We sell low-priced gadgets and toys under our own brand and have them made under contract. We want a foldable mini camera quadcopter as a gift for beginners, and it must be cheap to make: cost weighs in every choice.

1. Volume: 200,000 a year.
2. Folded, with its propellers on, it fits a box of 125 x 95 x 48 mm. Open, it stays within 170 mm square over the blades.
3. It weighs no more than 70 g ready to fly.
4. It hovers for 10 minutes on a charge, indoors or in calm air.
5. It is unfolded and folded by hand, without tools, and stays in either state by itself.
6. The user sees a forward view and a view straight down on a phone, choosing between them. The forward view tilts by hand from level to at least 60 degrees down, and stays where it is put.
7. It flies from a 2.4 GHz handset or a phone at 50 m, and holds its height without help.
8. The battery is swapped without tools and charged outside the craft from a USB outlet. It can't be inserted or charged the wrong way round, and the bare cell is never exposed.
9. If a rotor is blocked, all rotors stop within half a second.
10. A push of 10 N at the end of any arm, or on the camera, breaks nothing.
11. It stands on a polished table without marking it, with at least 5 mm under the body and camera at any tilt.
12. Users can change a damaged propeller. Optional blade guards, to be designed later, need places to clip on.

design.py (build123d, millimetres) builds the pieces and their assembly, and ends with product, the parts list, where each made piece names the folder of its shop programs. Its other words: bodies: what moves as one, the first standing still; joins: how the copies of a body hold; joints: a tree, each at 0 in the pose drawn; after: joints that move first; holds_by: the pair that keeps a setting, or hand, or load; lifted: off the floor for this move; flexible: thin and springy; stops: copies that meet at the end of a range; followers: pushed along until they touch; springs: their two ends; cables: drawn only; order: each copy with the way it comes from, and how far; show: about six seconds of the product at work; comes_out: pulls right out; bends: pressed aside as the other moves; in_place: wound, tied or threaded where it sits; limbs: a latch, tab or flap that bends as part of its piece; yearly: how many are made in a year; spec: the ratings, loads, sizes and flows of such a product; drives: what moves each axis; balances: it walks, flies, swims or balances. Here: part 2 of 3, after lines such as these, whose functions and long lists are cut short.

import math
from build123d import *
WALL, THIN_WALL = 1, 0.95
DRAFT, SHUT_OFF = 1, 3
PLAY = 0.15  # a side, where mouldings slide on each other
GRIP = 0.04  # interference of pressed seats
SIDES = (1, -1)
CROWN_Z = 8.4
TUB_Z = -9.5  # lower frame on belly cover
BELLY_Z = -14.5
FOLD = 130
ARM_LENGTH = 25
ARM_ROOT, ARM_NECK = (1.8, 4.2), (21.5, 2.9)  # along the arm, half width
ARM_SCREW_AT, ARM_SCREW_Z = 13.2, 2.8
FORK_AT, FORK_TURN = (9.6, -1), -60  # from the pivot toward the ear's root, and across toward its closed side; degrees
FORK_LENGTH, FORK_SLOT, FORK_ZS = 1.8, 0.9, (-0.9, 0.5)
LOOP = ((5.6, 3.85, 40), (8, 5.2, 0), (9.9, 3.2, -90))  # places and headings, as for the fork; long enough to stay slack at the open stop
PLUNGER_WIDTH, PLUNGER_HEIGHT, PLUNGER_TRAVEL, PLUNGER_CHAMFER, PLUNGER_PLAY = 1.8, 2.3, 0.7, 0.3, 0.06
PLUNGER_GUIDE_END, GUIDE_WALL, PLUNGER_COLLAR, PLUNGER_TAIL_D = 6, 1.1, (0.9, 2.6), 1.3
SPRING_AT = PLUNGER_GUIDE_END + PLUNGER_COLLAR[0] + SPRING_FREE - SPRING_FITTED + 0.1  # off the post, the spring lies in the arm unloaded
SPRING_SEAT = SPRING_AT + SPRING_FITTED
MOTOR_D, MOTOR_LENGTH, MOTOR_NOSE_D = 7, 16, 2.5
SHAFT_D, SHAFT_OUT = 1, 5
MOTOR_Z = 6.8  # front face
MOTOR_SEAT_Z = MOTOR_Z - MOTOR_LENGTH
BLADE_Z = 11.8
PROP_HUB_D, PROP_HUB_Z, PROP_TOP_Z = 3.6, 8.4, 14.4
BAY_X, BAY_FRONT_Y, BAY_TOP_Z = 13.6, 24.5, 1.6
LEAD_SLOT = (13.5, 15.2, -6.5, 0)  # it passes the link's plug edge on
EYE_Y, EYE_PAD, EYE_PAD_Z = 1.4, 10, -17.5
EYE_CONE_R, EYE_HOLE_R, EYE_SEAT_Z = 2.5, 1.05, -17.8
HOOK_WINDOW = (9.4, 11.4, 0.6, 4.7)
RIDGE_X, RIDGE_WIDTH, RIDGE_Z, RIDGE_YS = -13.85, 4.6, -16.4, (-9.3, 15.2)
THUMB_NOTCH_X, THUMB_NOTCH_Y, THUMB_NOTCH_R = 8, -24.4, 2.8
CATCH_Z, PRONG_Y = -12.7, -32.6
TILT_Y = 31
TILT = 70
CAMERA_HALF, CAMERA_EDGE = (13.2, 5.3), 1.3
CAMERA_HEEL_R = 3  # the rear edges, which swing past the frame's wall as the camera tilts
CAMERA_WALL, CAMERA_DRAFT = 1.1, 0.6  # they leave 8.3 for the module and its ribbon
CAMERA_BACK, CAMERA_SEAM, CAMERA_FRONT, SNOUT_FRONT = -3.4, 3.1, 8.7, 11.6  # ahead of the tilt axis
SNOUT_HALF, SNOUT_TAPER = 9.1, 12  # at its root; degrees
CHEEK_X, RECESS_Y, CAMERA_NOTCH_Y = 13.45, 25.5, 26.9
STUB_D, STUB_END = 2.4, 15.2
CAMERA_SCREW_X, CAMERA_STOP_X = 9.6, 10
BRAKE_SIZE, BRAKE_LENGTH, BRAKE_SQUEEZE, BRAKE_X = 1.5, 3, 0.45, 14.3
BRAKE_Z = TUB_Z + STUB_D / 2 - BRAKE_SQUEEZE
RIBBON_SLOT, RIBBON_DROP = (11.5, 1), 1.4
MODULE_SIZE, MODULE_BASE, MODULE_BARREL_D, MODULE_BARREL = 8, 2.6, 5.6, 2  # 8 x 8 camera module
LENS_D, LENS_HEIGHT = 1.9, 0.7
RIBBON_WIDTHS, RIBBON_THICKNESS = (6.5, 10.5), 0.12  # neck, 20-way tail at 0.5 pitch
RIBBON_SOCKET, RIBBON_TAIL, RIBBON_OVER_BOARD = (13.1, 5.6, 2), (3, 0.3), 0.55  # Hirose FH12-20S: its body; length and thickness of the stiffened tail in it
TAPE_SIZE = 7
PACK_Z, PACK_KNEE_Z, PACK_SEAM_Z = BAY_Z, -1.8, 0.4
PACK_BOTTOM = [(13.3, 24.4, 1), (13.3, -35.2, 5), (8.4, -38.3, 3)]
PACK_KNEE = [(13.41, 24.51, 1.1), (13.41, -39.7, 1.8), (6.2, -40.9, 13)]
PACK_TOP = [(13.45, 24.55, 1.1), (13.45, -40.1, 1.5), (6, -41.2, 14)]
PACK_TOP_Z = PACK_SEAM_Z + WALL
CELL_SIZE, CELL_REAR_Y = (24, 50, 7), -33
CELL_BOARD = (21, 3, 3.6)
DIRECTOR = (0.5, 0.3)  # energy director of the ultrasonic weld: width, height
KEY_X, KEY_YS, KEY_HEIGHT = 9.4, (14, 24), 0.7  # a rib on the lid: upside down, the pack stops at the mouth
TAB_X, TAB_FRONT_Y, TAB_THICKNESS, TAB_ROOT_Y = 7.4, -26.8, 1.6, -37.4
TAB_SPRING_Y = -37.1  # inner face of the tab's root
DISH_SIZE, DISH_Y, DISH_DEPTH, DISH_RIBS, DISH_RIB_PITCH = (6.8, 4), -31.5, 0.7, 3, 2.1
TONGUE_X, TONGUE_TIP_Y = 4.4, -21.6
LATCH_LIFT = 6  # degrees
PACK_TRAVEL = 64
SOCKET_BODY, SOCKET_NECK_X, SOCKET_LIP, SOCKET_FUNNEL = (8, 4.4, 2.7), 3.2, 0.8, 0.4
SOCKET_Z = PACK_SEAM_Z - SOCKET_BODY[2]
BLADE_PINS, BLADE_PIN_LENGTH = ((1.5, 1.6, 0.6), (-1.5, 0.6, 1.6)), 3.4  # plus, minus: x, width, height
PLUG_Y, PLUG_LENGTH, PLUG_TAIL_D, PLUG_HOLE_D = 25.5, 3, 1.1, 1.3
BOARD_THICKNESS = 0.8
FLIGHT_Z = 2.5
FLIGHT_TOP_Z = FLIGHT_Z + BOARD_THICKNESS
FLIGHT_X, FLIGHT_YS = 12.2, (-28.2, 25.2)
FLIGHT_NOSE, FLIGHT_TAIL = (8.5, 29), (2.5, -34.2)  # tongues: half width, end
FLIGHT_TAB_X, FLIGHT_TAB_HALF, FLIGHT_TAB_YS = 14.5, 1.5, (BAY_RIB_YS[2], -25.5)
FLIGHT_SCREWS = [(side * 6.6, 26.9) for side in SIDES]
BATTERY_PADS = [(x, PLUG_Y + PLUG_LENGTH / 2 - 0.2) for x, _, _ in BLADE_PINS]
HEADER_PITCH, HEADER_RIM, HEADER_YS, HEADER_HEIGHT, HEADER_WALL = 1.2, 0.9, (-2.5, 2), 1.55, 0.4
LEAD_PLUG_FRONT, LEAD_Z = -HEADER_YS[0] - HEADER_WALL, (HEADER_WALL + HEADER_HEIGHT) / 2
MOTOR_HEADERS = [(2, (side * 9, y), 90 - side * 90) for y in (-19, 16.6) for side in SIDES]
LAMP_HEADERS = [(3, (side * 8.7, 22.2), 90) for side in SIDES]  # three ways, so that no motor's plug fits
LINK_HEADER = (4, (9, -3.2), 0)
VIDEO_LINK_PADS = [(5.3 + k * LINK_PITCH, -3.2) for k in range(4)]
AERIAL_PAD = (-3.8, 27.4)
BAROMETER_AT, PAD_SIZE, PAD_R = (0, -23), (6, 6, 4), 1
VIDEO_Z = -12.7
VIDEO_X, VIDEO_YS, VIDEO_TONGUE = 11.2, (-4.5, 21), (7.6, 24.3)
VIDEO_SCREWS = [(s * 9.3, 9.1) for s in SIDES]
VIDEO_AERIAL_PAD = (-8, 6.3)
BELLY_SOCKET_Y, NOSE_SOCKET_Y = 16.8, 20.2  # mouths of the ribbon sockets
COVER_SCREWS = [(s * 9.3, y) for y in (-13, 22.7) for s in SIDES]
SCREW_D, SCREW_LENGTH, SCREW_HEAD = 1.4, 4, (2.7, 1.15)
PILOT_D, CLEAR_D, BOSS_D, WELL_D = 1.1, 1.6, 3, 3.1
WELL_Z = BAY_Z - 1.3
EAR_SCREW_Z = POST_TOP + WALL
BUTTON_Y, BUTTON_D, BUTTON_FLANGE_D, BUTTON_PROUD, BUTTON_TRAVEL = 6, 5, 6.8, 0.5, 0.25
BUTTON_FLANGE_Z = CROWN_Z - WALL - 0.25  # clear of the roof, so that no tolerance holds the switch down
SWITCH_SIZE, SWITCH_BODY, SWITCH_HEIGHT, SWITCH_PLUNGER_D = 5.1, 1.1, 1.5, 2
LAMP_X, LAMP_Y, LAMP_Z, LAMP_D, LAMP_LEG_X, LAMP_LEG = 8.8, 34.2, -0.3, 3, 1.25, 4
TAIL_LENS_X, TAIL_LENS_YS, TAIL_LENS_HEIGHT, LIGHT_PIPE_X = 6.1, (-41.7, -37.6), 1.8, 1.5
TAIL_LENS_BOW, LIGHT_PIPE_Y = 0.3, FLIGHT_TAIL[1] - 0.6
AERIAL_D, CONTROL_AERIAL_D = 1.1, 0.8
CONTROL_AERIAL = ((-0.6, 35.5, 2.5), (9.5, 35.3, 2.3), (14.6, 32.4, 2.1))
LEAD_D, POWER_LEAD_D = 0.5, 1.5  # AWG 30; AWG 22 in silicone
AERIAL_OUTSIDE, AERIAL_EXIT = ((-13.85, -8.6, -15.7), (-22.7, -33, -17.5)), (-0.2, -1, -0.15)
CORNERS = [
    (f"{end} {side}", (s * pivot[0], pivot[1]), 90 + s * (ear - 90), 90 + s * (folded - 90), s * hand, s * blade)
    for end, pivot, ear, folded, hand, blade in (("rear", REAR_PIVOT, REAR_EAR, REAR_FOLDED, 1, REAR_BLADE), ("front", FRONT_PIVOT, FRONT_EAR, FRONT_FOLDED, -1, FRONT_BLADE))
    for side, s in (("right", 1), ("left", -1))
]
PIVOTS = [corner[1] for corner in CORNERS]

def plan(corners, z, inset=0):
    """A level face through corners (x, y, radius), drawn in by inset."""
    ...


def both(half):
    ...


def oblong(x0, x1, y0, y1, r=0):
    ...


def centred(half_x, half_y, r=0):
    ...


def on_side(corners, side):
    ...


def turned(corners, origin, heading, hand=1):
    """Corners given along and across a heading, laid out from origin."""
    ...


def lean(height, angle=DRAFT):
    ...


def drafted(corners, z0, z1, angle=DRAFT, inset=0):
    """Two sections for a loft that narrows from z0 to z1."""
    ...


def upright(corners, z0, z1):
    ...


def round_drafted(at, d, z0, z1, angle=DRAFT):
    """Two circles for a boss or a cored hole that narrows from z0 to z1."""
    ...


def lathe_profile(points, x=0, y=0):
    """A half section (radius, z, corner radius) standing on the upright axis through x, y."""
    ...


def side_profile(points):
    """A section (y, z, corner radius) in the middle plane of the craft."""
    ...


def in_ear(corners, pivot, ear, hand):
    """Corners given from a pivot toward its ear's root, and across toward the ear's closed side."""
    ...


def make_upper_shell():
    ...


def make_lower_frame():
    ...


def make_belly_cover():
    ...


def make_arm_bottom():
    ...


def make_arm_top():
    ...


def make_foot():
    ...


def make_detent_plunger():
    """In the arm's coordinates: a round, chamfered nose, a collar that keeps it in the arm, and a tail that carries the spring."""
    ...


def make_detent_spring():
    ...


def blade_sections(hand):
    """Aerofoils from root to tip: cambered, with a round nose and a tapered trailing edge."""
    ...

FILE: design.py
def propeller(hand):
    """Two blades along X; hand 1 lifts when it turns anticlockwise seen from above."""
    low, top, bore = PROP_HUB_Z - BLADE_Z, PROP_TOP_Z - BLADE_Z, MOTOR_Z + SHAFT_OUT - BLADE_Z
    hub = [(0, top, 0), (PROP_HUB_D / 2 - 0.1, top, 1.4), (PROP_HUB_D / 2, 0, 0), (PROP_HUB_D / 2 - 0.1, -1.2, 0), (PROP_HUB_D / 2 - 0.45, low, 0)]
    hub += [(SHAFT_D / 2 + 0.2, low, 0), ((SHAFT_D - GRIP) / 2, low + 0.3, 0), ((SHAFT_D - GRIP) / 2, bore, 0), (0, bore, 0)]
    with BuildPart() as prop:
        blade = loft(blade_sections(hand))
        add(blade.rotate(Axis.Z, 180))
        revolve(lathe_profile(hub), Axis.Z)
    return prop.part


def make_propeller_a():
    return propeller(1)


def make_propeller_b():
    return propeller(-1)


def make_motor_can():
    with BuildPart() as can:
        Cylinder(MOTOR_D / 2, MOTOR_LENGTH, align=(Align.CENTER, Align.CENTER, Align.MAX))
        fillet(can.edges().group_by(Axis.Z)[-1], 0.4)
        with Locations((0, 0, 0.2)):
            Cylinder(MOTOR_NOSE_D / 2, 0.6)
        with Locations((0, 0, -MOTOR_LENGTH)):
            Cylinder(MOTOR_D / 2 - 0.5, 0.8, mode=Mode.SUBTRACT)  # the brush cap lies inside the rim
        with Locations((0, 0, 0.5)):
            Hole(SHAFT_D / 2 + 0.03, MOTOR_LENGTH - 1.5)
    return can.part


def make_motor_shaft():
    with BuildPart() as shaft:
        with Locations((0, 0, SHAFT_OUT)):
            Cylinder(SHAFT_D / 2, SHAFT_OUT + MOTOR_LENGTH - 3, align=(Align.CENTER, Align.CENTER, Align.MAX))
        chamfer(shaft.edges().group_by(Axis.Z)[-1], 0.1)
    return shaft.part


# Nose camera: the origin on its tilt axis, z along its line of sight, y down
def camera_back_form(depth):
    with BuildPart() as form:
        loft(drafted(centred(*CAMERA_HALF), CAMERA_SEAM, CAMERA_BACK + depth, inset=depth), ruled=True)
        fillet(form.edges().group_by(Axis.Z)[0].filter_by(Axis.X), CAMERA_HEEL_R - depth)
        fillet([e for e in form.edges() if abs(e.center().X) > 5 and e.center().Z < CAMERA_SEAM - 0.1], max(CAMERA_EDGE - depth, 0.2))
    return form.part


def camera_front_form(depth):
    """Shoulders and snout share the housing's flat top and underside."""
    half_x = CAMERA_HALF[0] - depth
    root, tip = SNOUT_HALF - depth, SNOUT_HALF - depth - lean(SNOUT_FRONT - CAMERA_FRONT, SNOUT_TAPER)
    outline = both([(tip, SNOUT_FRONT - depth, max(1.2 - depth, 0.3)), (root, CAMERA_FRONT - depth, 0.4 + depth / 2), (half_x - 0.2, CAMERA_FRONT - depth, max(1.6 - depth, 0.3)), (half_x, CAMERA_SEAM, 0)])
    with BuildPart() as form:
        extrude(Plane.XZ * plan(outline, 0), CAMERA_HALF[1], both=True)
        loft(drafted(centred(*CAMERA_HALF, CAMERA_EDGE), CAMERA_SEAM, SNOUT_FRONT - depth - 0.6, CAMERA_DRAFT, depth) + [plan(centred(*CAMERA_HALF, CAMERA_EDGE), SNOUT_FRONT - depth, depth + 0.7)], ruled=True, mode=Mode.INTERSECT)
    return form.part


def make_camera_back():
    with BuildPart() as back:
        add(camera_back_form(0))
        add(camera_back_form(CAMERA_WALL), mode=Mode.SUBTRACT)
        # Stub axles, each with a thrust pad; wells of the two screws; ribbon slot
        for side in SIDES:
            with BuildSketch(Plane.YZ.offset(side * (CAMERA_HALF[0] - WALL / 2))):
                Circle(STUB_D / 2)
            extrude(amount=side * (STUB_END - CAMERA_HALF[0] + WALL / 2))
            loft(upright(on_side(oblong(CAMERA_HALF[0] - WALL / 2, CHEEK_X - PLAY, -STUB_D / 2 - 0.1, STUB_D / 2 + 0.1), side), 0, CAMERA_SEAM), ruled=True)
            loft(round_drafted((side * CAMERA_SCREW_X, 0), WELL_D + 2 * WALL + 0.2, CAMERA_BACK + WALL / 2, CAMERA_SEAM))
            loft(round_drafted((side * CAMERA_SCREW_X, 0), WELL_D + 0.15, CAMERA_BACK, CAMERA_SEAM - WALL), mode=Mode.SUBTRACT)
        with Locations(*[(side * CAMERA_SCREW_X, 0, CAMERA_SEAM) for side in SIDES]):
            Hole(CLEAR_D / 2, WALL)
        with BuildSketch(Plane.XY.offset(CAMERA_BACK)):
            with Locations((0, RIBBON_DROP)):
                SlotOverall(*RIBBON_SLOT)
        extrude(amount=CAMERA_WALL, mode=Mode.SUBTRACT)
    return back.part


NOSE_MODULE_Z = 5


def make_camera_front():
    with BuildPart() as front:
        add(camera_front_form(0))
        add(camera_front_form(CAMERA_WALL), mode=Mode.SUBTRACT)
        # Lens opening in a shallow cone; stepped ribs that seat the module; screw bosses
        with Locations((0, 0, SNOUT_FRONT - CAMERA_WALL - 0.3)):
            Cylinder(MODULE_BARREL_D / 2, 0.6, align=(Align.CENTER, Align.CENTER, Align.MIN))
        with Locations((0, 0, SNOUT_FRONT)):
            CounterSinkHole(1.4, 2.6, 2, 130)
        for side in SIDES:
            for y in (-MODULE_SIZE / 4, MODULE_SIZE / 4):
                for inner, top in ((MODULE_SIZE / 2 + 0.07, NOSE_MODULE_Z + 0.6), (MODULE_SIZE / 2 - 0.8, NOSE_MODULE_Z + MODULE_BASE)):
                    loft(drafted(on_side(oblong(inner, MODULE_SIZE / 2 + 1.3, y - 0.6, y + 0.6), side), SNOUT_FRONT - WALL / 2, top, 0.6), ruled=True)
            loft(round_drafted((side * CAMERA_SCREW_X, 0), BOSS_D + 0.15, CAMERA_FRONT - WALL / 2, CAMERA_SEAM))
            loft(round_drafted((side * CAMERA_SCREW_X, 0), PILOT_D, CAMERA_SEAM, CAMERA_SEAM + SCREW_LENGTH, 0), mode=Mode.SUBTRACT)
    return front.part


def make_friction_pad():
    with BuildPart() as pad:
        Box(BRAKE_SIZE, BRAKE_SIZE, BRAKE_LENGTH, align=(Align.CENTER, Align.CENTER, Align.MIN))
    return pad.part


def make_camera_module():
    with BuildPart() as module:
        Box(MODULE_SIZE, MODULE_SIZE, MODULE_BASE, align=(Align.CENTER, Align.CENTER, Align.MIN))
        fillet(module.edges().filter_by(Axis.Z), 0.4)
        Cylinder(MODULE_BARREL_D / 2, MODULE_BASE + MODULE_BARREL, align=(Align.CENTER, Align.CENTER, Align.MIN))
        chamfer(module.edges().group_by(Axis.Z)[-1], 0.3)
    return module.part


def make_camera_lens():
    with BuildPart() as lens:
        with Locations((0, 0, MODULE_BASE + MODULE_BARREL)):
            Cylinder(LENS_D / 2, LENS_HEIGHT, align=(Align.CENTER, Align.CENTER, Align.MIN))
        fillet(lens.edges().group_by(Axis.Z)[-1], 0.3)
    return lens.part


BELLY_MODULE_Z = EYE_SEAT_Z + MODULE_BASE + MODULE_BARREL


def make_belly_ribbon():
    """The belly camera's flexible circuit, from its edge forward into the socket; a stiffener backs its tail."""
    neck, tail = (width / 2 for width in RIBBON_WIDTHS)
    (grip, stiffened), z = RIBBON_TAIL, VIDEO_Z - RIBBON_OVER_BOARD
    start, flare, end = EYE_Y + MODULE_SIZE / 2, BELLY_SOCKET_Y - 0.8, BELLY_SOCKET_Y + grip
    with BuildPart() as ribbon:
        extrude(plan(both([(tail, end, 0), (tail, flare, 0), (neck, flare - 1.2, 0), (neck, start, 0)]), z), RIBBON_THICKNESS, dir=(0, 0, -1))
        extrude(plan(oblong(-tail, tail, flare, end), z), stiffened, dir=(0, 0, -1))
    return ribbon.part


def make_ribbon_socket():
    """Its mouth at the origin, facing +Y; the flap is drawn shut."""
    with BuildPart() as socket:
        Box(*RIBBON_SOCKET, align=(Align.CENTER, Align.MAX, Align.MIN))
        chamfer(socket.edges().group_by(Axis.Z)[-1].filter_by(Axis.X), 0.3)
        with Locations((0, 0, RIBBON_OVER_BOARD)):
            Box(RIBBON_WIDTHS[1] + 0.1, *RIBBON_TAIL, align=(Align.CENTER, Align.MAX, Align.MIN), mode=Mode.SUBTRACT)
    return socket.part


def make_camera_tape():
    with BuildPart() as tape:
        Box(TAPE_SIZE, TAPE_SIZE, VIDEO_Z - BELLY_MODULE_Z, align=(Align.CENTER, Align.CENTER, Align.MIN))
    return tape.part


# Battery
def pack_sections(depth=0):
    return [plan(both(PACK_BOTTOM), PACK_Z + depth, depth), plan(both(PACK_KNEE), PACK_KNEE_Z, 1.05 * depth), plan(both(PACK_TOP), PACK_SEAM_Z, 1.05 * depth)]


SOCKET_Y = PACK_TOP[0][1]
SOCKET_NOTCH = oblong(-SOCKET_NECK_X, SOCKET_NECK_X, SOCKET_Y - 2, SOCKET_Y + 1)


def director():
    (width, height), middle = DIRECTOR, THIN_WALL / 2
    with BuildPart() as ridge:
        for way, mode in ((-1, Mode.ADD), (1, Mode.SUBTRACT)):
            loft([plan(both(PACK_TOP), z, middle + way * half) for z, half in ((PACK_SEAM_Z, width / 2), (PACK_SEAM_Z + height, 0.03))], ruled=True, mode=mode)
    return ridge.part


def make_battery_tray():
    root_y, tab_top, tongue_z = PACK_BOTTOM[2][1], BELLY_Z + TAB_THICKNESS, CATCH_Z + PLAY
    hook_y, hook_z = THUMB_NOTCH_Y + WALL + PLAY, BELLY_Z + WALL + PLAY
    tab = [(root_y, PACK_Z, 0), (TAB_ROOT_Y, BELLY_Z, 1.6), (TAB_FRONT_Y, BELLY_Z, 0), (TAB_FRONT_Y, tab_top, 0), (TAB_SPRING_Y + 0.65, tab_top, 0.5), (TAB_SPRING_Y, PACK_Z, 0)]
    tongue = [(TAB_FRONT_Y - 0.5, tab_top - 0.6, 0), (TAB_FRONT_Y + 1.7, tab_top - 0.6, 0), (TAB_FRONT_Y + 2, tongue_z, 0), (hook_y, tongue_z, 0)]
    tongue += [(hook_y, hook_z, 0), (hook_y + 0.3, hook_z, 0), (TONGUE_TIP_Y, tongue_z + 0.1, 0), (TONGUE_TIP_Y, tongue_z + 1, 0)]  # the hook
    tongue += [(TAB_FRONT_Y + 0.6, tongue_z + 1, 0), (TAB_FRONT_Y - 1.2, tab_top, 0), (TAB_FRONT_Y - 1.2, tab_top - 0.6, 0)]
    with BuildPart() as tray:
        extrude(side_profile(tab), TAB_X + 1, both=True)
        loft(drafted(both([(TAB_X, TAB_FRONT_Y + 0.1, 2.6), (TAB_X, -40, 0)]), PACK_Z, BELLY_Z), ruled=True, mode=Mode.INTERSECT)
        extrude(side_profile(tongue), TONGUE_X, both=True)
        # Oval thumb dish with its ribs
        for z, share in ((BELLY_Z, 1), (BELLY_Z + DISH_DEPTH, 0.8)):
            with BuildSketch(Plane.XY.offset(z)):
                with Locations((0, DISH_Y)):
                    Ellipse(share * DISH_SIZE[0], share * DISH_SIZE[1])
        loft(mode=Mode.SUBTRACT)
        for k in range(DISH_RIBS):
            y = DISH_Y + DISH_RIB_PITCH * (k - (DISH_RIBS - 1) / 2)
            rib = [(y - 0.8, BELLY_Z + DISH_DEPTH, 0), (y - 0.22, BELLY_Z + 0.05, 0), (y + 0.22, BELLY_Z + 0.05, 0), (y + 0.8, BELLY_Z + DISH_DEPTH, 0)]
            extrude(side_profile(rib), DISH_SIZE[0] + 0.1, both=True)
        loft(pack_sections(), ruled=True)
        loft(pack_sections(THIN_WALL), ruled=True, mode=Mode.SUBTRACT)
        # The energy director round the rim, drawn as moulded: the weld melts it into the lid; and the socket's notch
        add(director())
        loft(upright(SOCKET_NOTCH, SOCKET_Z, PACK_TOP_Z), ruled=True, mode=Mode.SUBTRACT)
        # Stops at the cell's rear end
        for side in SIDES:
            loft(drafted(on_side(oblong(TAB_X + 0.5, TAB_X + 1.5, -36.9, CELL_REAR_Y - 0.4), side), PACK_Z + THIN_WALL / 2, PACK_Z + 3), ruled=True)
    return tray.part


def make_battery_lid():
    with BuildPart() as lid:
        loft([plan(both(PACK_TOP), PACK_SEAM_Z), plan(both(PACK_TOP), PACK_TOP_Z - 0.35), plan(both(PACK_TOP), PACK_TOP_Z, 0.35)], ruled=True)
        loft(drafted(oblong(KEY_X - 0.5, KEY_X + 0.5, *KEY_YS, 0.4), PACK_TOP_Z, PACK_TOP_Z + KEY_HEIGHT, SHUT_OFF), ruled=True)
        # Tongues that set the lid in the tray for welding
        x = PACK_TOP[0][0] - THIN_WALL - 0.15
        for side in SIDES:
            for y0, y1 in ((-37, CELL_REAR_Y - 1), (20.5, SOCKET_Y - THIN_WALL - 0.15)):
                loft(drafted(on_side(oblong(x - 1.1, x, y0, y1), side), PACK_SEAM_Z, PACK_SEAM_Z - 1, 3), ruled=True)
    return lid.part


def make_cell():
    with BuildPart() as cell:
        Box(*CELL_SIZE, align=(Align.CENTER, Align.MIN, Align.MIN))
        fillet(cell.edges().filter_by(Axis.Y), 2)
        fillet(cell.faces().sort_by(Axis.Y)[0].edges(), 0.8)
    return cell.part


def make_cell_board():
    with BuildPart() as board:
        with Locations((0, CELL_SIZE[1], 0.3)):
            Box(*CELL_BOARD, align=(Align.CENTER, Align.MIN, Align.MIN))
        fillet(board.faces().sort_by(Axis.Y)[-1].edges(), 0.5)
    return board.part


def contact_sections(x, width, height, steps):
    """Sections across a blade or its slot: each at y, grown along the blade's broad side, and on its two broad faces."""
    sections = []
    for y, along, over, under in steps:
        grow = (along, along, under, over) if width > height else (under, over, along, along)
        outline = oblong(-width / 2 - grow[0], width / 2 + grow[1], -height / 2 - grow[2], height / 2 + grow[3])
        sections.append(Plane((x, y, SOCKET_BODY[2] / 2), (1, 0, 0), (0, -1, 0)) * plan(outline, 0))
    return sections


def make_battery_socket():
    width, length, height = SOCKET_BODY
    with BuildPart() as socket:
        Box(width, length, height, align=(Align.CENTER, Align.MAX, Align.MIN))
        with Locations(*[(side * (SOCKET_NECK_X + 1 + GRIP / 2), -SOCKET_LIP + 0.01, 0) for side in SIDES]):
            Box(2, THIN_WALL + 0.1, height, align=(Align.CENTER, Align.MAX, Align.MIN), mode=Mode.SUBTRACT)
        for pin in BLADE_PINS:
            steps = ((0, SOCKET_FUNNEL, SOCKET_FUNNEL, SOCKET_FUNNEL), (-2 * SOCKET_FUNNEL, PLAY, 0.02, PLAY), (-BLADE_PIN_LENGTH, PLAY, 0.02, PLAY))
            loft(contact_sections(*pin, steps), ruled=True, mode=Mode.SUBTRACT)
    return socket.part


def make_battery_plug():
    """It hangs under the flight board's nose by its two soldered tails; its blades are pointed."""
    with BuildPart() as plug:
        Box(SOCKET_BODY[0], PLUG_LENGTH, FLIGHT_Z - SOCKET_Z, align=(Align.CENTER, Align.MIN, Align.MIN))
        for pin in BLADE_PINS:
            loft(contact_sections(*pin, ((0, 0, 0, 0), (0.6 - BLADE_PIN_LENGTH, 0, 0, 0), (-BLADE_PIN_LENGTH, -0.3, -0.2, -0.2))), ruled=True)
        with Locations(*[(x, y - PLUG_Y, 0) for x, y in BATTERY_PADS]):
            Cylinder(PLUG_TAIL_D / 2, FLIGHT_TOP_Z + 0.6 - SOCKET_Z, align=(Align.CENTER, Align.CENTER, Align.MIN))
    return plug.part


# Electronics
def flight_tab(y):
    fore, aft = y + FLIGHT_TAB_HALF, y - FLIGHT_TAB_HALF
    return [(FLIGHT_X, fore, 0.6), (FLIGHT_TAB_X, fore, 0.4), (FLIGHT_TAB_X, aft, 0.4), (FLIGHT_X, aft, 0.6)]


FLIGHT_OUTLINE = both([
    (*FLIGHT_NOSE, 1.5), (FLIGHT_NOSE[0], FLIGHT_YS[1], 0.6), (FLIGHT_X, FLIGHT_YS[1], 0.6), *(corner for y in FLIGHT_TAB_YS for corner in flight_tab(y)),
    (FLIGHT_X, FLIGHT_YS[0], 0.5), (FLIGHT_TAIL[0], FLIGHT_YS[0], 1), (*FLIGHT_TAIL, 0.6),
])
VIDEO_OUTLINE = both([
    (*VIDEO_TONGUE, 0.8), (VIDEO_TONGUE[0], VIDEO_YS[1], 1.2), (VIDEO_X, VIDEO_YS[1], 0.8), (VIDEO_X, HOOK_WINDOW[3] + 0.3, 0.5), (HOOK_WINDOW[0], HOOK_WINDOW[3] + 0.3, 0.8),
    (HOOK_WINDOW[0], HOOK_WINDOW[2] - 0.3, 0.8), (VIDEO_X, HOOK_WINDOW[2] - 0.3, 0.5), (VIDEO_X, VIDEO_YS[0], 0.8),
])


def bare_board(outline, screws, tails=()):
    with BuildPart() as board:
        extrude(plan(outline, 0), BOARD_THICKNESS, dir=(0, 0, 1))
        with Locations(*[(*at, BOARD_THICKNESS) for at in screws]):
            Hole(CLEAR_D / 2)
        for at in tails:
            with Locations((*at, BOARD_THICKNESS)):
                Hole(PLUG_HOLE_D / 2)
    return board.part


def make_flight_board():
    return bare_board(FLIGHT_OUTLINE, FLIGHT_SCREWS, BATTERY_PADS)


def make_video_board():
    return bare_board(VIDEO_OUTLINE, VIDEO_SCREWS)


def lead_plug_plan(ways):
    """A plug from above, its leads toward +X: a nose at one corner keys it."""
    half, back, front = ways * HEADER_PITCH / 2 + HEADER_RIM - HEADER_WALL, -HEADER_YS[1] + 2 * HEADER_WALL, LEAD_PLUG_FRONT
    return [(back, -half, 0), (front, -half, 0), (front, half, 0), (back - HEADER_WALL, half, 0), (back - HEADER_WALL, half - 0.8, 0), (back, half - 0.8, 0)]


def header(ways):
    half = ways * HEADER_PITCH / 2 + HEADER_RIM
    with BuildPart() as socket:
        extrude(plan(oblong(-HEADER_YS[1], -HEADER_YS[0], -half, half), 0), HEADER_HEIGHT, dir=(0, 0, 1))
        extrude(plan(lead_plug_plan(ways), HEADER_WALL, GRIP / 2), HEADER_HEIGHT, dir=(0, 0, 1), mode=Mode.SUBTRACT)
        with Locations(*[(LEAD_PLUG_FRONT, (k - (ways - 1) / 2) * HEADER_PITCH, LEAD_Z - LEAD_D / 2 - 0.05) for k in range(ways)]):
            Box(1, LEAD_D + 0.1, HEADER_HEIGHT, align=(Align.CENTER, Align.CENTER, Align.MIN), mode=Mode.SUBTRACT)
    return socket.part


def lead_plug(ways):
    with BuildPart() as plug:
        loft([plan(lead_plug_plan(ways), z, inset) for z, inset in ((HEADER_WALL, 0.15), (HEADER_WALL + 0.3, 0), (HEADER_HEIGHT, 0))], ruled=True)
    return plug.part


def make_motor_socket():
    return header(MOTOR_HEADERS[0][0])


def make_motor_plug():
    return lead_plug(MOTOR_HEADERS[0][0])


def make_lamp_socket():
    return header(LAMP_HEADERS[0][0])


def make_lamp_plug():
    return lead_plug(LAMP_HEADERS[0][0])


def make_link_socket():
    return header(LINK_HEADER[0])


def make_link_plug():
    return lead_plug(LINK_HEADER[0])

def make_barometer_pad():
    """Its glued face sticks to the roof; its bare, open cells lie on the barometer."""
    with BuildPart() as pad:
        with BuildSketch():
            RectangleRounded(*PAD_SIZE[:2], PAD_R)
        extrude(amount=PAD_SIZE[2])
    return pad.part


def make_switch_body():
    with BuildPart() as body:
        Box(SWITCH_SIZE, SWITCH_SIZE, SWITCH_BODY, align=(Align.CENTER, Align.CENTER, Align.MIN))
        chamfer(body.edges().filter_by(Axis.Z), 0.8)
        with Locations((0, 0, SWITCH_BODY)):
            Hole(SWITCH_PLUNGER_D / 2 + 0.05, 0.5 + BUTTON_TRAVEL)
    return body.part


def make_switch_plunger():
    with BuildPart() as plunger:
        with Locations((0, 0, SWITCH_HEIGHT)):
            Cylinder(SWITCH_PLUNGER_D / 2, SWITCH_HEIGHT - SWITCH_BODY + 0.5, align=(Align.CENTER, Align.CENTER, Align.MAX))
    return plunger.part


def make_power_button():
    under, top, r = BUTTON_FLANGE_Z, CROWN_Z + BUTTON_PROUD, BUTTON_D / 2
    profile = [(0, top - 0.15, 0), (r - 1, top - 0.15, 0), (r - 0.7, top, 0), (r - 0.03, top, 0.3), (r, under, 0), (BUTTON_FLANGE_D / 2, under, 0), (BUTTON_FLANGE_D / 2, under - WALL, 0)]
    profile += [(1, under - WALL, 0), (0.9, FLIGHT_TOP_Z + SWITCH_HEIGHT, 0), (0, FLIGHT_TOP_Z + SWITCH_HEIGHT, 0)]
    with BuildPart() as button:
        revolve(lathe_profile(profile), Axis.Z)
    return button.part


def make_tail_lens():
    with BuildPart() as lens:
        rear, front = TAIL_LENS_YS
        with BuildSketch():
            with BuildLine():
                Polyline((-TAIL_LENS_X, rear), (-TAIL_LENS_X, front), (TAIL_LENS_X, front), (TAIL_LENS_X, rear))
                ThreePointArc((TAIL_LENS_X, rear), (0, rear - TAIL_LENS_BOW), (-TAIL_LENS_X, rear))
            make_face()
        extrude(amount=TAIL_LENS_HEIGHT)
        # A light pipe reaches in to the LED on the board's rear edge
        extrude(plan(oblong(-LIGHT_PIPE_X, LIGHT_PIPE_X, front, LIGHT_PIPE_Y), 0), TAIL_LENS_HEIGHT, dir=(0, 0, 1))
        loft(drafted(oblong(-LIGHT_PIPE_X, LIGHT_PIPE_X, LIGHT_PIPE_Y - 1.1, LIGHT_PIPE_Y), TAIL_LENS_HEIGHT, TAIL_LENS_HEIGHT + 0.7), ruled=True)
    return lens.part


def make_head_lamp():
    with BuildPart() as lamp:
        profile = [(0, 0, 0), (1.9, 0, 0), (1.9, 1, 0), (LAMP_D / 2, 1, 0), (LAMP_D / 2, 5.15, 1.45), (0, 5.15, 0)]
        revolve(lathe_profile(profile), Axis.Z)
        with Locations(*[(side * LAMP_LEG_X, 0) for side in SIDES]):
            Box(0.5, 0.5, LAMP_LEG, align=(Align.CENTER, Align.CENTER, Align.MAX))
    return lamp.part


def make_video_aerial():
    """A thin coaxial line, soldered flat on the video board; its bared end is the aerial."""
    x, y = VIDEO_AERIAL_PAD
    z = VIDEO_Z + BOARD_THICKNESS + AERIAL_D / 2 - 0.03
    inside = [(-VIDEO_X + 0.6, y, z), (-VIDEO_X - 1.3, y - 2.2, z - 0.1), (-VIDEO_X - 1.3, 0, z - 0.6), (RIDGE_X, -5.5, BELLY_Z - 0.1)]
    with BuildPart() as wire:
        with BuildLine():
            Line((x + 1, y, z), inside[0])
            Spline(*inside[:3], tangents=[(-1, 0, 0), (0, -1, -0.3)])
            Spline(*inside[2:], AERIAL_OUTSIDE[0], tangents=[(0, -1, -0.3), AERIAL_EXIT])
            TangentArc(*AERIAL_OUTSIDE, tangent=AERIAL_EXIT)
        with BuildSketch(Plane((x + 1, y, z), z_dir=(-1, 0, 0))):
            Circle(AERIAL_D / 2)
        sweep()
    return wire.part


def make_control_aerial():
    """A quarter wave of insulated wire: it leaves the board's nose and lies round the inside of the shell's, 7 mm from the nearest copper."""
    (x, y), z = AERIAL_PAD, FLIGHT_TOP_Z + CONTROL_AERIAL_D / 2 - 0.03
    with BuildPart() as wire:
        with BuildLine():
            lead = Line((x, y - 1, z), (x, FLIGHT_NOSE[1] + 2.5, z))
            Spline(lead @ 1, CONTROL_AERIAL[0], tangents=[(0, 1, 0), (1, 0, 0)])
            Spline(*CONTROL_AERIAL, tangents=[(1, 0, 0), (1, -1, 0)])
        with BuildSketch(Plane((x, y - 1, z), z_dir=(0, 1, 0))):
            Circle(CONTROL_AERIAL_D / 2)
        sweep()
    return wire.part


def make_screw():
    with BuildPart() as screw:
        head_r, head = SCREW_HEAD[0] / 2, SCREW_HEAD[1]
        profile = [(0, -SCREW_LENGTH, 0), (0.15, -SCREW_LENGTH, 0), (SCREW_D / 2, 1.1 - SCREW_LENGTH, 0), (SCREW_D / 2, 0, 0), (head_r, 0, 0), (head_r, head, 0.5), (0, head, 0)]
        revolve(lathe_profile(profile), Axis.Z)
        with Locations((0, 0, head)):
            for turn in (0, 90):
                Box(1.5, 0.35, 1.2, rotation=(0, 0, turn), mode=Mode.SUBTRACT)
    return screw.part


# Places
CRAFT = Pos(0, 0, TILT_Y + SNOUT_FRONT) * Rot(-90, 0, 0)
ARMS = [CRAFT * Pos(*pivot) * Rot(0, 0, folded) for _, pivot, _, folded, _, _ in CORNERS]
MOTORS = [arm * Pos(ARM_LENGTH, 0, MOTOR_Z) for arm in ARMS]
PROPS = [arm * Pos(ARM_LENGTH, 0, BLADE_Z) * Rot(0, 0, blade - folded) for arm, (*_, folded, _, blade) in zip(ARMS, CORNERS)]
CAMERA = CRAFT * Pos(0, TILT_Y, TUB_Z) * Rot(-90, 0, 0)
NOSE_MODULE = CAMERA * Pos(0, 0, NOSE_MODULE_Z)
BELLY_MODULE = CRAFT * Pos(0, EYE_Y, BELLY_MODULE_Z) * Rot(180, 0, 0)
CELL = CRAFT * Pos(0, CELL_REAR_Y, PACK_Z + THIN_WALL)
*MOTOR_PLUGS, LAMP_PLUG_RIGHT, LAMP_PLUG_LEFT, LINK_PLUG = [CRAFT * Pos(*place, FLIGHT_TOP_Z) * Rot(0, 0, heading) for _, place, heading in (*MOTOR_HEADERS, *LAMP_HEADERS, LINK_HEADER)]
LAMP_PLUGS = [LAMP_PLUG_RIGHT, LAMP_PLUG_LEFT]
RIBBON_SOCKETS = [CRAFT * Pos(0, NOSE_SOCKET_Y, VIDEO_Z + BOARD_THICKNESS), CRAFT * Pos(0, BELLY_SOCKET_Y, VIDEO_Z) * Rot(180, 0, 0)]
SWITCH = CRAFT * Pos(0, BUTTON_Y, FLIGHT_TOP_Z)
LAMPS = [CRAFT * Pos(side * LAMP_X, LAMP_Y, LAMP_Z) * Rot(-90, 0, 0) for side in SIDES]
SCREWS = [
    *(CRAFT * Pos(*at, EAR_SCREW_Z) for at in PIVOTS),
    *(CRAFT * Pos(*at, WELL_Z) for at in COVER_SCREWS),
    *(CRAFT * Pos(*at, FLIGHT_TOP_Z) for at in FLIGHT_SCREWS),
    *(CRAFT * Pos(*at, VIDEO_Z + BOARD_THICKNESS) for at in VIDEO_SCREWS),
    *(arm * Pos(ARM_SCREW_AT, 0, ARM_SCREW_Z) for arm in ARMS),
    *(CAMERA * Pos(side * CAMERA_SCREW_X, 0, CAMERA_SEAM - WALL) * Rot(180, 0, 0) for side in SIDES),
]

if __name__ == "__main__":
    arm_bottom, arm_top, foot = make_arm_bottom(), make_arm_top(), make_foot()
    plunger, spring, pad, ribbon_socket = make_detent_plunger(), make_detent_spring(), make_friction_pad(), make_ribbon_socket()
    motor_socket, motor_plug, lamp_socket, lamp_plug = make_motor_socket(), make_motor_plug(), make_lamp_socket(), make_lamp_plug()
    can, shaft, prop_a, prop_b = make_motor_can(), make_motor_shaft(), make_propeller_a(), make_propeller_b()
    module, lens, lamp, screw = make_camera_module(), make_camera_lens(), make_head_lamp(), make_screw()
    assembly = Compound(children=[
        CRAFT * make_lower_frame(),  # Lower frame-1
        CRAFT * make_upper_shell(),  # Upper shell-1
        CRAFT * make_belly_cover(),  # Belly cover-1
        *[place * arm_bottom for place in ARMS],  # Arm bottom
        *[place * arm_top for place in ARMS],  # Arm top
        *[place * Pos(ARM_LENGTH, 0) * foot for place in ARMS],  # Foot
        *[place * plunger for place in ARMS],  # Detent plunger
        *[place * Pos(SPRING_AT, 0) * Rot(0, 90, 0) * spring for place in ARMS],  # Detent spring
        *[place * can for place in MOTORS],  # Motor can
        *[place * shaft for place in MOTORS],  # Motor shaft
        *[PROPS[k] * prop_a for k in (1, 2)],  # Propeller A
        *[PROPS[k] * prop_b for k in (0, 3)],  # Propeller B
        CAMERA * make_camera_back(),  # Camera back-1
        CAMERA * make_camera_front(),  # Camera front-1
        *[CRAFT * Pos(side * BRAKE_X, TILT_Y, BRAKE_Z) * pad for side in SIDES],  # Friction pad
        NOSE_MODULE * module,  # Nose camera-1
        NOSE_MODULE * lens,  # Nose camera lens-1
        BELLY_MODULE * module,  # Belly camera-1
        BELLY_MODULE * lens,  # Belly camera lens-1
        CRAFT * make_belly_ribbon(),  # Belly camera ribbon-1
        CRAFT * Pos(0, EYE_Y, BELLY_MODULE_Z) * make_camera_tape(),  # Camera tape-1
        *[place * ribbon_socket for place in RIBBON_SOCKETS],  # Ribbon socket
        CRAFT * make_battery_tray(),  # Battery tray-1
        CRAFT * make_battery_lid(),  # Battery lid-1
        CELL * make_cell(),  # Cell-1
        CELL * make_cell_board(),  # Cell protection board-1
        CRAFT * Pos(0, SOCKET_Y + SOCKET_LIP, SOCKET_Z) * make_battery_socket(),  # Battery socket-1
        CRAFT * Pos(0, PLUG_Y, SOCKET_Z) * make_battery_plug(),  # Battery plug-1
        CRAFT * Pos(0, 0, FLIGHT_Z) * make_flight_board(),  # Flight board-1
        CRAFT * Pos(0, 0, VIDEO_Z) * make_video_board(),  # Video board-1
        CRAFT * Pos(*BAROMETER_AT, CROWN_Z - WALL - PAD_SIZE[2]) * make_barometer_pad(),  # Barometer pad-1
        *[place * motor_socket for place in MOTOR_PLUGS],  # Motor socket
        *[place * motor_plug for place in MOTOR_PLUGS],  # Motor plug
        *[place * lamp_socket for place in LAMP_PLUGS],  # Lamp socket
        *[place * lamp_plug for place in LAMP_PLUGS],  # Lamp plug
        LINK_PLUG * make_link_socket(),  # Link socket-1
        LINK_PLUG * make_link_plug(),  # Link plug-1
        SWITCH * make_switch_body(),  # Power switch-1
        SWITCH * make_switch_plunger(),  # Switch plunger-1
        CRAFT * Pos(0, BUTTON_Y) * make_power_button(),  # Power button-1
        CRAFT * Pos(0, 0, BAY_TOP_Z + 0.05) * make_tail_lens(),  # Tail lens-1
        *[place * lamp for place in LAMPS],  # Head lamp
        CRAFT * make_video_aerial(),  # Video aerial-1
        CRAFT * make_control_aerial(),  # Control aerial-1
        *[place * screw for place in SCREWS],  # Screw
    ])


def at(x, y, z, place=CRAFT):
    """A point of the craft, or of a placed piece, in the product's frame."""
    return [round(v, 3) for v in (place * Pos(x, y, z)).position]


def way(x, y, z, place=CRAFT):
    return [round(v, 4) for v in ((place * Pos(x, y, z)).position - place.position).normalized()]


def copies(name, *numbers):
    return [f"{name}-{k}" for k in numbers]


def moulded(folder, material="ABS", finish="#232326 plastic", **more):
    return {"folder": folder, "material": material, "finish": finish, **more}


UP, DOWN, AFT, STARBOARD = way(0, 0, 1), way(0, 0, -1), way(0, -1, 0), way(1, 0, 0)
NAMES = [corner[0] for corner in CORNERS]
PROP_COPIES = ["Propeller B-1", "Propeller A-1", "Propeller A-2", "Propeller B-2"]
LEAD_SOCKETS, LEAD_PLUGS = ([*copies(f"Motor {half}", 1, 2, 3, 4), *copies(f"Lamp {half}", 1, 2), f"Link {half}-1"] for half in ("socket", "plug"))
ARM_SCREWS, CAMERA_SCREWS = copies("Screw", 13, 14, 15, 16), copies("Screw", 17, 18)
OPEN = {f"{name} fold": FOLD for name in NAMES}
MOTOR = "coreless motor 7 x 16, shaft 1, 3.7 V, 0.7 ohm, 55000 rpm"  # two are timed for each way of turning; one name for both
NOSE_CAMERA, BELLY_CAMERA = (f"camera module 8 x 8, OV2640 with JPEG encoder, {lines}, 20-way ribbon with a 0.3 tail" for lines in ("720p", "480p"))
CELL_NAME = "lithium polymer pouch cell 702450, 3.7 V, 0.85 Ah, 15 C, with protection board and thermistor"
SWITCH_NAME = "tactile switch 5.1 x 5.1 x 1.5, surface mount, 1.6 N"
RED, BLUE, BLACK, WHITE, YELLOW = (f"{colour} rubber" for colour in ("red", "blue", "black", "white", "yellow"))


def stop(point, direction, body="craft", place=CRAFT):
    return [body, at(*point, place), way(*direction, place)]


def cable(d, finish, *stops):
    return {"d": d, "finish": finish, "through": list(stops)}


def into_plug(place, across):
    """A lead's end: it runs level into its way of a plug."""
    return stop((LEAD_PLUG_FRONT, across, LEAD_Z), (-1, 0, 0), place=place)


def motor_lead(k, pole):
    """From the brush cap up the pod's duct, along the arm and the hub, round the loop in the ear, through the fork and up to its plug."""
    name, pivot, ear, _, hand, _ = CORNERS[k]
    s, side, inward = SIDES[pole], math.copysign(1, pivot[0]), -math.copysign(1, pivot[1])
    duct, v, z = ARM_LENGTH - MOTOR_D / 2 - LEAD_D / 2 - 0.1, 0.3 * s, -0.62 + 0.3 * s
    in_arm = [
        ((duct + 3.3, 3 * v, MOTOR_SEAT_Z + 0.4), (0, 0, -1)), ((duct + 1.65, 1.4 * v, MOTOR_SEAT_Z - 1.6), (-1, -0.5 * v, 0)), ((duct, v, MOTOR_SEAT_Z), (0, 0, 1)),
        ((duct, v, -2), (0, 0, 1)), ((duct - 1.7, v, -0.3), (-1, 0, 0)), ((ARM_SCREW_AT + 3.5, 1.3 + v, z), (-1, 0.3, 0)), ((ARM_SCREW_AT, 2, z), (-1, 0.05, 0)),
        ((PLUNGER_GUIDE_END, 2.4, z), (-1, 0.05, 0)), ((3.6, 2.55, z), (-1, 0.15, 0)), ((ARM_ROOT[0], 3.45, z), (-1, 0.75, 0)),
    ]
    stops = [stop((u, hand * w, h), (du, hand * dw, dh), f"{name} arm", ARMS[k]) for (u, w, h), (du, dw, dh) in in_arm]
    stops += [stop((x, y, z), *turned([(1, 0, 0)], (0, 0), ear + 180 + hand * turn)) for x, y, turn in in_ear(LOOP, pivot, ear, hand)]
    (fork_x, fork_y, _), = in_ear([(*FORK_AT, 0)], pivot, ear, hand)
    heading, across = ear + 180 + hand * FORK_TURN, s * (FORK_SLOT - LEAD_D) / 2
    through, = turned([(1, 0, 0)], (0, 0), heading)
    stops += [stop((x, y, FORK_ZS[0] + LEAD_D / 2 + 0.03), through) for x, y, _ in turned([(0, across, 0), (FORK_LENGTH, across, 0)], (fork_x, fork_y), heading)]
    across = s * HEADER_PITCH / 2
    stops += [stop((side * 15, MOTOR_HEADERS[k][1][1] - inward * 0.7 + side * across, FLIGHT_Z), (-side, 0.5 * inward, 0.9)), into_plug(MOTOR_PLUGS[k], across)]
    colours = (RED, BLUE) if "B" in PROP_COPIES[k] else (WHITE, BLACK)
    return cable(LEAD_D, colours[pole], *stops)


def link_lead(k, finish):
    """Soldered into the video board; up through the frame's floor, beside the battery, and over the flight board's edge to its plug."""
    (pad_x, pad_y), z = VIDEO_LINK_PADS[k], VIDEO_Z + BOARD_THICKNESS
    x, across = LEAD_SLOT[1] - 0.8, (1.5 - k) * HEADER_PITCH
    y = LINK_HEADER[1][1] + across
    rise = [stop((pad_x, pad_y, z), (1, 0, 1)), stop((x - 1.8, y, TUB_Z - 1.4), (1, 0, 0)), stop((x, y, TUB_Z + 0.4), (0, 0, 1)), stop((x, y, BAY_TOP_Z), (0, 0, 1))]
    return cable(LEAD_D, finish, *rise, into_plug(LINK_PLUG, across))


def pack_lead(side, finish):
    start = (side * (CELL_BOARD[0] / 2 - 1), CELL_REAR_Y + CELL_SIZE[1] + CELL_BOARD[1] / 2, PACK_Z + THIN_WALL + 0.3 + CELL_BOARD[2])
    return cable(POWER_LEAD_D, finish, stop(start, (-side * 0.45, 0.6, 0.7), "battery"), stop((side * SOCKET_BODY[0] / 2, SOCKET_Y - 2.5, -1), (-side, 0.25, 0.1), "battery"))


def lamp_lead(k, pole, finish):
    """From a lamp's leg, round the flight board's nose, to the middle way of its plug or the outer one."""
    side, x = SIDES[k], LAMP_HEADERS[k][1][0] + SIDES[k] * pole * HEADER_PITCH
    leg = stop((side * (LAMP_X - SIDES[pole] * LAMP_LEG_X), LAMP_Y - LAMP_LEG, LAMP_Z), (side * 0.4, -1, 0.2))
    return cable(LEAD_D, finish, leg, stop((x + side * 0.4, LAMP_Y - LAMP_LEG - 2.7, FLIGHT_Z), (0, -0.7, 1)), into_plug(LAMP_PLUGS[k], -side * pole * HEADER_PITCH))


NOSE_RIBBON = cable(
    RIBBON_THICKNESS, "#b8732c plastic",
    # It lies in a bow inside the housing, which gives up 4 mm as the camera tilts
    *(stop((0, y, z), (0, 0, -1), "nose camera", CAMERA) for y, z in ((3.3, NOSE_MODULE_Z), (-3.3, 1.4), (RIBBON_DROP, CAMERA_BACK + CAMERA_WALL), (RIBBON_DROP, CAMERA_BACK))),
    *(stop((0, y, VIDEO_Z + BOARD_THICKNESS + RIBBON_OVER_BOARD + RIBBON_TAIL[1] / 2), (0, -1, 0)) for y in (NOSE_SOCKET_Y + 0.5, NOSE_SOCKET_Y - RIBBON_TAIL[0])),
)

product = {
    "name": "Folding mini camera quadcopter",
    "yearly": 200000,
    "pieces": {
        "Lower frame": moulded("lower_frame"),
        "Upper shell": moulded("upper_shell"),
        "Belly cover": moulded("belly_cover"),
        "Arm bottom": moulded("arm_bottom"),
        "Arm top": moulded("arm_top"),
        "Foot": moulded("foot", "TPE", "black rubber"),
        "Detent plunger": moulded("detent_plunger", "acetal (POM)", "white plastic"),
        "Detent spring": {"folder": "detent_spring", "material": "stainless steel 304", "finish": "stainless steel"},
        "Propeller A": moulded("propeller_a", "PP"),
        "Propeller B": moulded("propeller_b", "PP"),
        "Camera back": moulded("camera_back"),
        "Camera front": moulded("camera_front"),
        "Battery tray": moulded("battery_tray"),
        "Battery lid": moulded("battery_lid"),
        "Power button": moulded("power_button"),
        "Tail lens": moulded("tail_lens", "PC", "clear"),
        "Barometer pad": {"folder": "barometer_pad", "material": "foam", "finish": "black foam"},
        "Flight board": {"folder": "flight_board", "material": "FR4", "finish": "green"},
        "Video board": {"folder": "video_board", "material": "FR4", "finish": "#14503a plastic"},
        "Motor can": {"bought": MOTOR, "material": "steel, nickel plated", "finish": "nickel", "grams": 2.5},
        "Motor shaft": {"bought": MOTOR, "material": "stainless steel", "finish": "steel", "grams": 0.15},
        "Nose camera": {"bought": NOSE_CAMERA, "material": "plastic, silicon", "finish": "black plastic", "grams": 0.35},
        "Nose camera lens": {"bought": NOSE_CAMERA, "material": "glass", "finish": "#7a2430 plastic", "grams": 0.01},
        "Belly camera": {"bought": BELLY_CAMERA, "material": "plastic, silicon", "finish": "black plastic", "grams": 0.3},
        "Belly camera lens": {"bought": BELLY_CAMERA, "material": "glass", "finish": "#9a3038 plastic", "grams": 0.01},
        "Belly camera ribbon": {"bought": BELLY_CAMERA, "material": "copper on polyimide", "finish": "#b8732c plastic", "grams": 0.03, "flexible": True},
        "Cell": {"bought": CELL_NAME, "material": "foil pouch, lithium polymer", "finish": "silver foil", "grams": 15.5},
        "Cell protection board": {"bought": CELL_NAME, "material": "circuit board under polyimide tape", "finish": "yellow tape", "grams": 0.4},
        "Battery socket": {"bought": "battery connector socket, keyed, 2 blade contacts in a T, 12 A", "material": "nylon, plated brass", "finish": "black plastic", "grams": 0.2},
        "Battery plug": {"bought": "battery connector plug, keyed, 2 blade contacts in a T, 12 A", "material": "nylon, plated brass", "finish": "black plastic", "grams": 0.2},
        "Power switch": {"bought": SWITCH_NAME, "material": "pa6, stainless steel", "finish": "steel", "grams": 0.06},
        "Switch plunger": {"bought": SWITCH_NAME, "material": "brass", "finish": "brass", "grams": 0.02},
        "Head lamp": {"bought": "LED 3", "finish": "clear"},
        "Video aerial": {"bought": "2.4 GHz wire aerial on 1.13 coaxial cable", "material": "copper wire in FEP", "finish": "#e4e4e6 plastic", "grams": 0.12, "flexible": True},
        "Control aerial": {"bought": "2.4 GHz wire aerial, quarter wave", "material": "copper wire in PVC", "finish": "grey plastic", "grams": 0.04, "flexible": True},
        "Friction pad": {"bought": "square rubber cord 1.5, 60 Shore A, 3 long", "material": "rubber", "finish": "black rubber", "grams": 0.01},
        **{
            f"{use} {half}": {"bought": f"Molex Pico-EZmate {half}, {ways} ways at 1.2 mm, keyed, {amps} A", "material": "nylon, plated phosphor bronze", "finish": finish, "grams": 0.01 * ways}
            for use, ways, amps in (("Motor", 2, 3), ("Lamp", 3, 2), ("Link", 4, 2)) for half, finish in (("socket", "black plastic"), ("plug", "white plastic"))
        },
        "Ribbon socket": {"bought": "Hirose FH12-20S ribbon socket, flip lock, 20 ways at 0.5 mm", "material": "nylon, plated phosphor bronze", "finish": "#dcdad2 plastic", "grams": 0.2},
        "Camera tape": {"bought": "two-sided foam tape 0.5, cut 7 x 7", "material": "foam", "finish": "black foam", "grams": 0.005},
        "Screw": {"bought": f"TAPPING {SCREW_D}x{SCREW_LENGTH}", "finish": "blackened steel"},
    },
    "bodies": {
        "craft": ["Lower frame-1"],
        **{f"{name} arm": [*(f"{piece}-{k}" for piece in ("Arm bottom", "Arm top", "Foot", "Motor can", "Detent spring")), ARM_SCREWS[k - 1]] for k, name in enumerate(NAMES, 1)},
        **{f"{name} plunger": [f"Detent plunger-{k}"] for k, name in enumerate(NAMES, 1)},
        **{f"{name} propeller": [f"Motor shaft-{k}", PROP_COPIES[k - 1]] for k, name in enumerate(NAMES, 1)},
        "nose camera": ["Camera back-1", "Camera front-1", "Nose camera-1", "Nose camera lens-1", *CAMERA_SCREWS],
        "battery": ["Battery tray-1", "Battery lid-1", "Cell-1", "Cell protection board-1", "Battery socket-1"],
        "button": ["Power button-1", "Switch plunger-1"],  # the button only rests on the plunger
    },
    "joins": [
        *([f"{piece}-{k}", f"Arm bottom-{k}", how] for k in range(1, 5) for piece, how in (("Motor can", "press"), ("Foot", "snap"))),
        *([prop, f"Motor shaft-{k}", "press"] for k, prop in enumerate(PROP_COPIES, 1)),
        *([socket, "Flight board-1", "solder"] for socket in LEAD_SOCKETS),
        *([plug, socket, "press"] for plug, socket in zip(LEAD_PLUGS, LEAD_SOCKETS)),  # a friction lock
        *([socket, "Video board-1", "solder"] for socket in copies("Ribbon socket", 1, 2)),
        *([lamp, "Lower frame-1", "glue"] for lamp in copies("Head lamp", 1, 2)),
        ["Belly cover-1", "Lower frame-1", "snap"],
        ["Nose camera-1", "Camera front-1", "glue"],
        ["Belly camera-1", "Camera tape-1", "glue"],
        ["Camera tape-1", "Video board-1", "glue"],
        ["Video aerial-1", "Video board-1", "solder"],
        ["Control aerial-1", "Flight board-1", "solder"],
        ["Battery lid-1", "Battery tray-1", "weld"],  # by ultrasound
        ["Cell-1", "Battery tray-1", "glue"],  # by two-sided tape
        ["Cell protection board-1", "Cell-1", "glue"],  # welded to the cell's tabs and wrapped in polyimide tape by the cell's maker
        ["Battery socket-1", "Battery tray-1", "press"],  # a light push fit; its shoulders and the lid hold it
        ["Battery plug-1", "Flight board-1", "solder"],
        ["Power switch-1", "Flight board-1", "solder"],
        ["Barometer pad-1", "Upper shell-1", "glue"],
        ["Tail lens-1", "Upper shell-1", "glue"],
    ],
    "joints": [
        # The rear arms open first and close last: their blades lie in the front arms' way
        *(
            {"name": f"{name} fold", "type": "hinge", "on": "craft", "moves": f"{name} arm", "at": at(*pivot, 0), "axis": way(0, 0, -hand), "range": [0, FOLD], "lifted": True,
             "holds_by": [f"Detent plunger-{k}", "Lower frame-1"], **({"after": {name.replace("front", "rear") + " fold": FOLD}} if "front" in name else {})}
            for k, (name, pivot, _, _, hand, _) in enumerate(CORNERS, 1)
        ),
        *(
            {"name": f"{name} rotor", "type": "hinge", "on": f"{name} arm", "moves": f"{name} propeller", "at": at(0, 0, 0, motor), "axis": UP if "A" in prop else DOWN, "after": OPEN}
            for name, motor, prop in zip(NAMES, MOTORS, PROP_COPIES)
        ),
        *(
            {"name": f"{name} detent", "type": "slide", "on": f"{name} arm", "moves": f"{name} plunger", "at": at(SPRING_AT, 0, 0, arm), "axis": way(1, 0, 0, arm), "range": [0, PLUNGER_TRAVEL]}
            for name, arm in zip(NAMES, ARMS)
        ),
        {"name": "camera tilt", "type": "hinge", "on": "craft", "moves": "nose camera", "at": at(0, TILT_Y, TUB_Z), "axis": way(-1, 0, 0), "range": [0, TILT],
         "holds_by": ["Friction pad-1", "Camera back-1"], "lifted": True},
        {"name": "battery slide", "type": "slide", "on": "craft", "moves": "battery", "at": at(0, 0, PACK_Z), "axis": AFT, "range": [0, PACK_TRAVEL],
         "comes_out": True, "holds_by": "hand", "after": {"battery latch": LATCH_LIFT}},  # at home the tab's hook holds it, the hand only on its way
        {"name": "power button", "type": "slide", "on": "craft", "moves": "button", "at": at(0, BUTTON_Y, CROWN_Z), "axis": DOWN, "range": [0, BUTTON_TRAVEL],
         "holds_by": ["Switch plunger-1", "Power switch-1"]},
    ],
    "limbs": [{"name": "battery latch", "of": "Battery tray-1", "box": [[-TAB_X - 1, -40, BELLY_Z - 1], [TAB_X + 1, TONGUE_TIP_Y + 1, PACK_Z - 0.5]],
               "at": at(0, TAB_ROOT_Y - 0.3, PACK_Z - 0.5), "axis": STARBOARD, "range": [0, LATCH_LIFT]}],
    "followers": [{"joint": f"{name} detent", "between": [f"Detent plunger-{k}", "Lower frame-1"], "toward": -1} for k, name in enumerate(NAMES, 1)],
    "springs": [
        {"copy": f"Detent spring-{k}", "from": [f"{name} plunger", at(SPRING_AT, 0, 0, arm)], "to": [f"{name} arm", at(SPRING_SEAT, 0, 0, arm)]}
        for k, (name, arm) in enumerate(zip(NAMES, ARMS), 1)
    ],
    "bends": [[pad, "Camera back-1"] for pad in copies("Friction pad", 1, 2)],
    "stops": [
        *({"joint": f"{name} fold", "at": end, "between": [f"Arm top-{k}", "Upper shell-1"]} for k, name in enumerate(NAMES, 1) for end in (0, FOLD)),
        *({"joint": f"{name} fold", "at": FOLD, "between": [f"Arm bottom-{k}", "Lower frame-1"]} for k, name in enumerate(NAMES, 1)),
        *({"joint": f"{name} detent", "at": 0, "between": [f"Detent plunger-{k}", "Lower frame-1"]} for k, name in enumerate(NAMES, 1)),
        *({"joint": f"{name} detent", "at": PLUNGER_TRAVEL, "between": [f"Detent plunger-{k}", f"Arm bottom-{k}"]} for k, name in enumerate(NAMES, 1)),
        {"joint": "camera tilt", "at": 0, "between": ["Camera front-1", "Lower frame-1"]},
        {"joint": "camera tilt", "at": TILT, "between": ["Camera back-1", "Belly cover-1"]},
        {"joint": "battery slide", "at": 0, "between": ["Battery tray-1", "Lower frame-1"]},
        {"joint": "power button", "at": BUTTON_TRAVEL, "between": ["Switch plunger-1", "Power switch-1"]},
    ],
    # With 3.7 V at its leads a motor gives 1 mN m at 38,000 rpm. Behind the pack's and the leads' resistance, full throttle
    # on a half-charged cell is 25,000 rpm, 1.9 A and 23 g of thrust on this propeller; hover is 20,600 rpm and 1.35 A
    "drives": [{"joint": f"{name} rotor", "by": [f"Motor can-{k}", f"Motor shaft-{k}"], "rated": 0.001, "peak": 0.0016, "speed": 168000} for k, name in enumerate(NAMES, 1)],
    "balances": True,
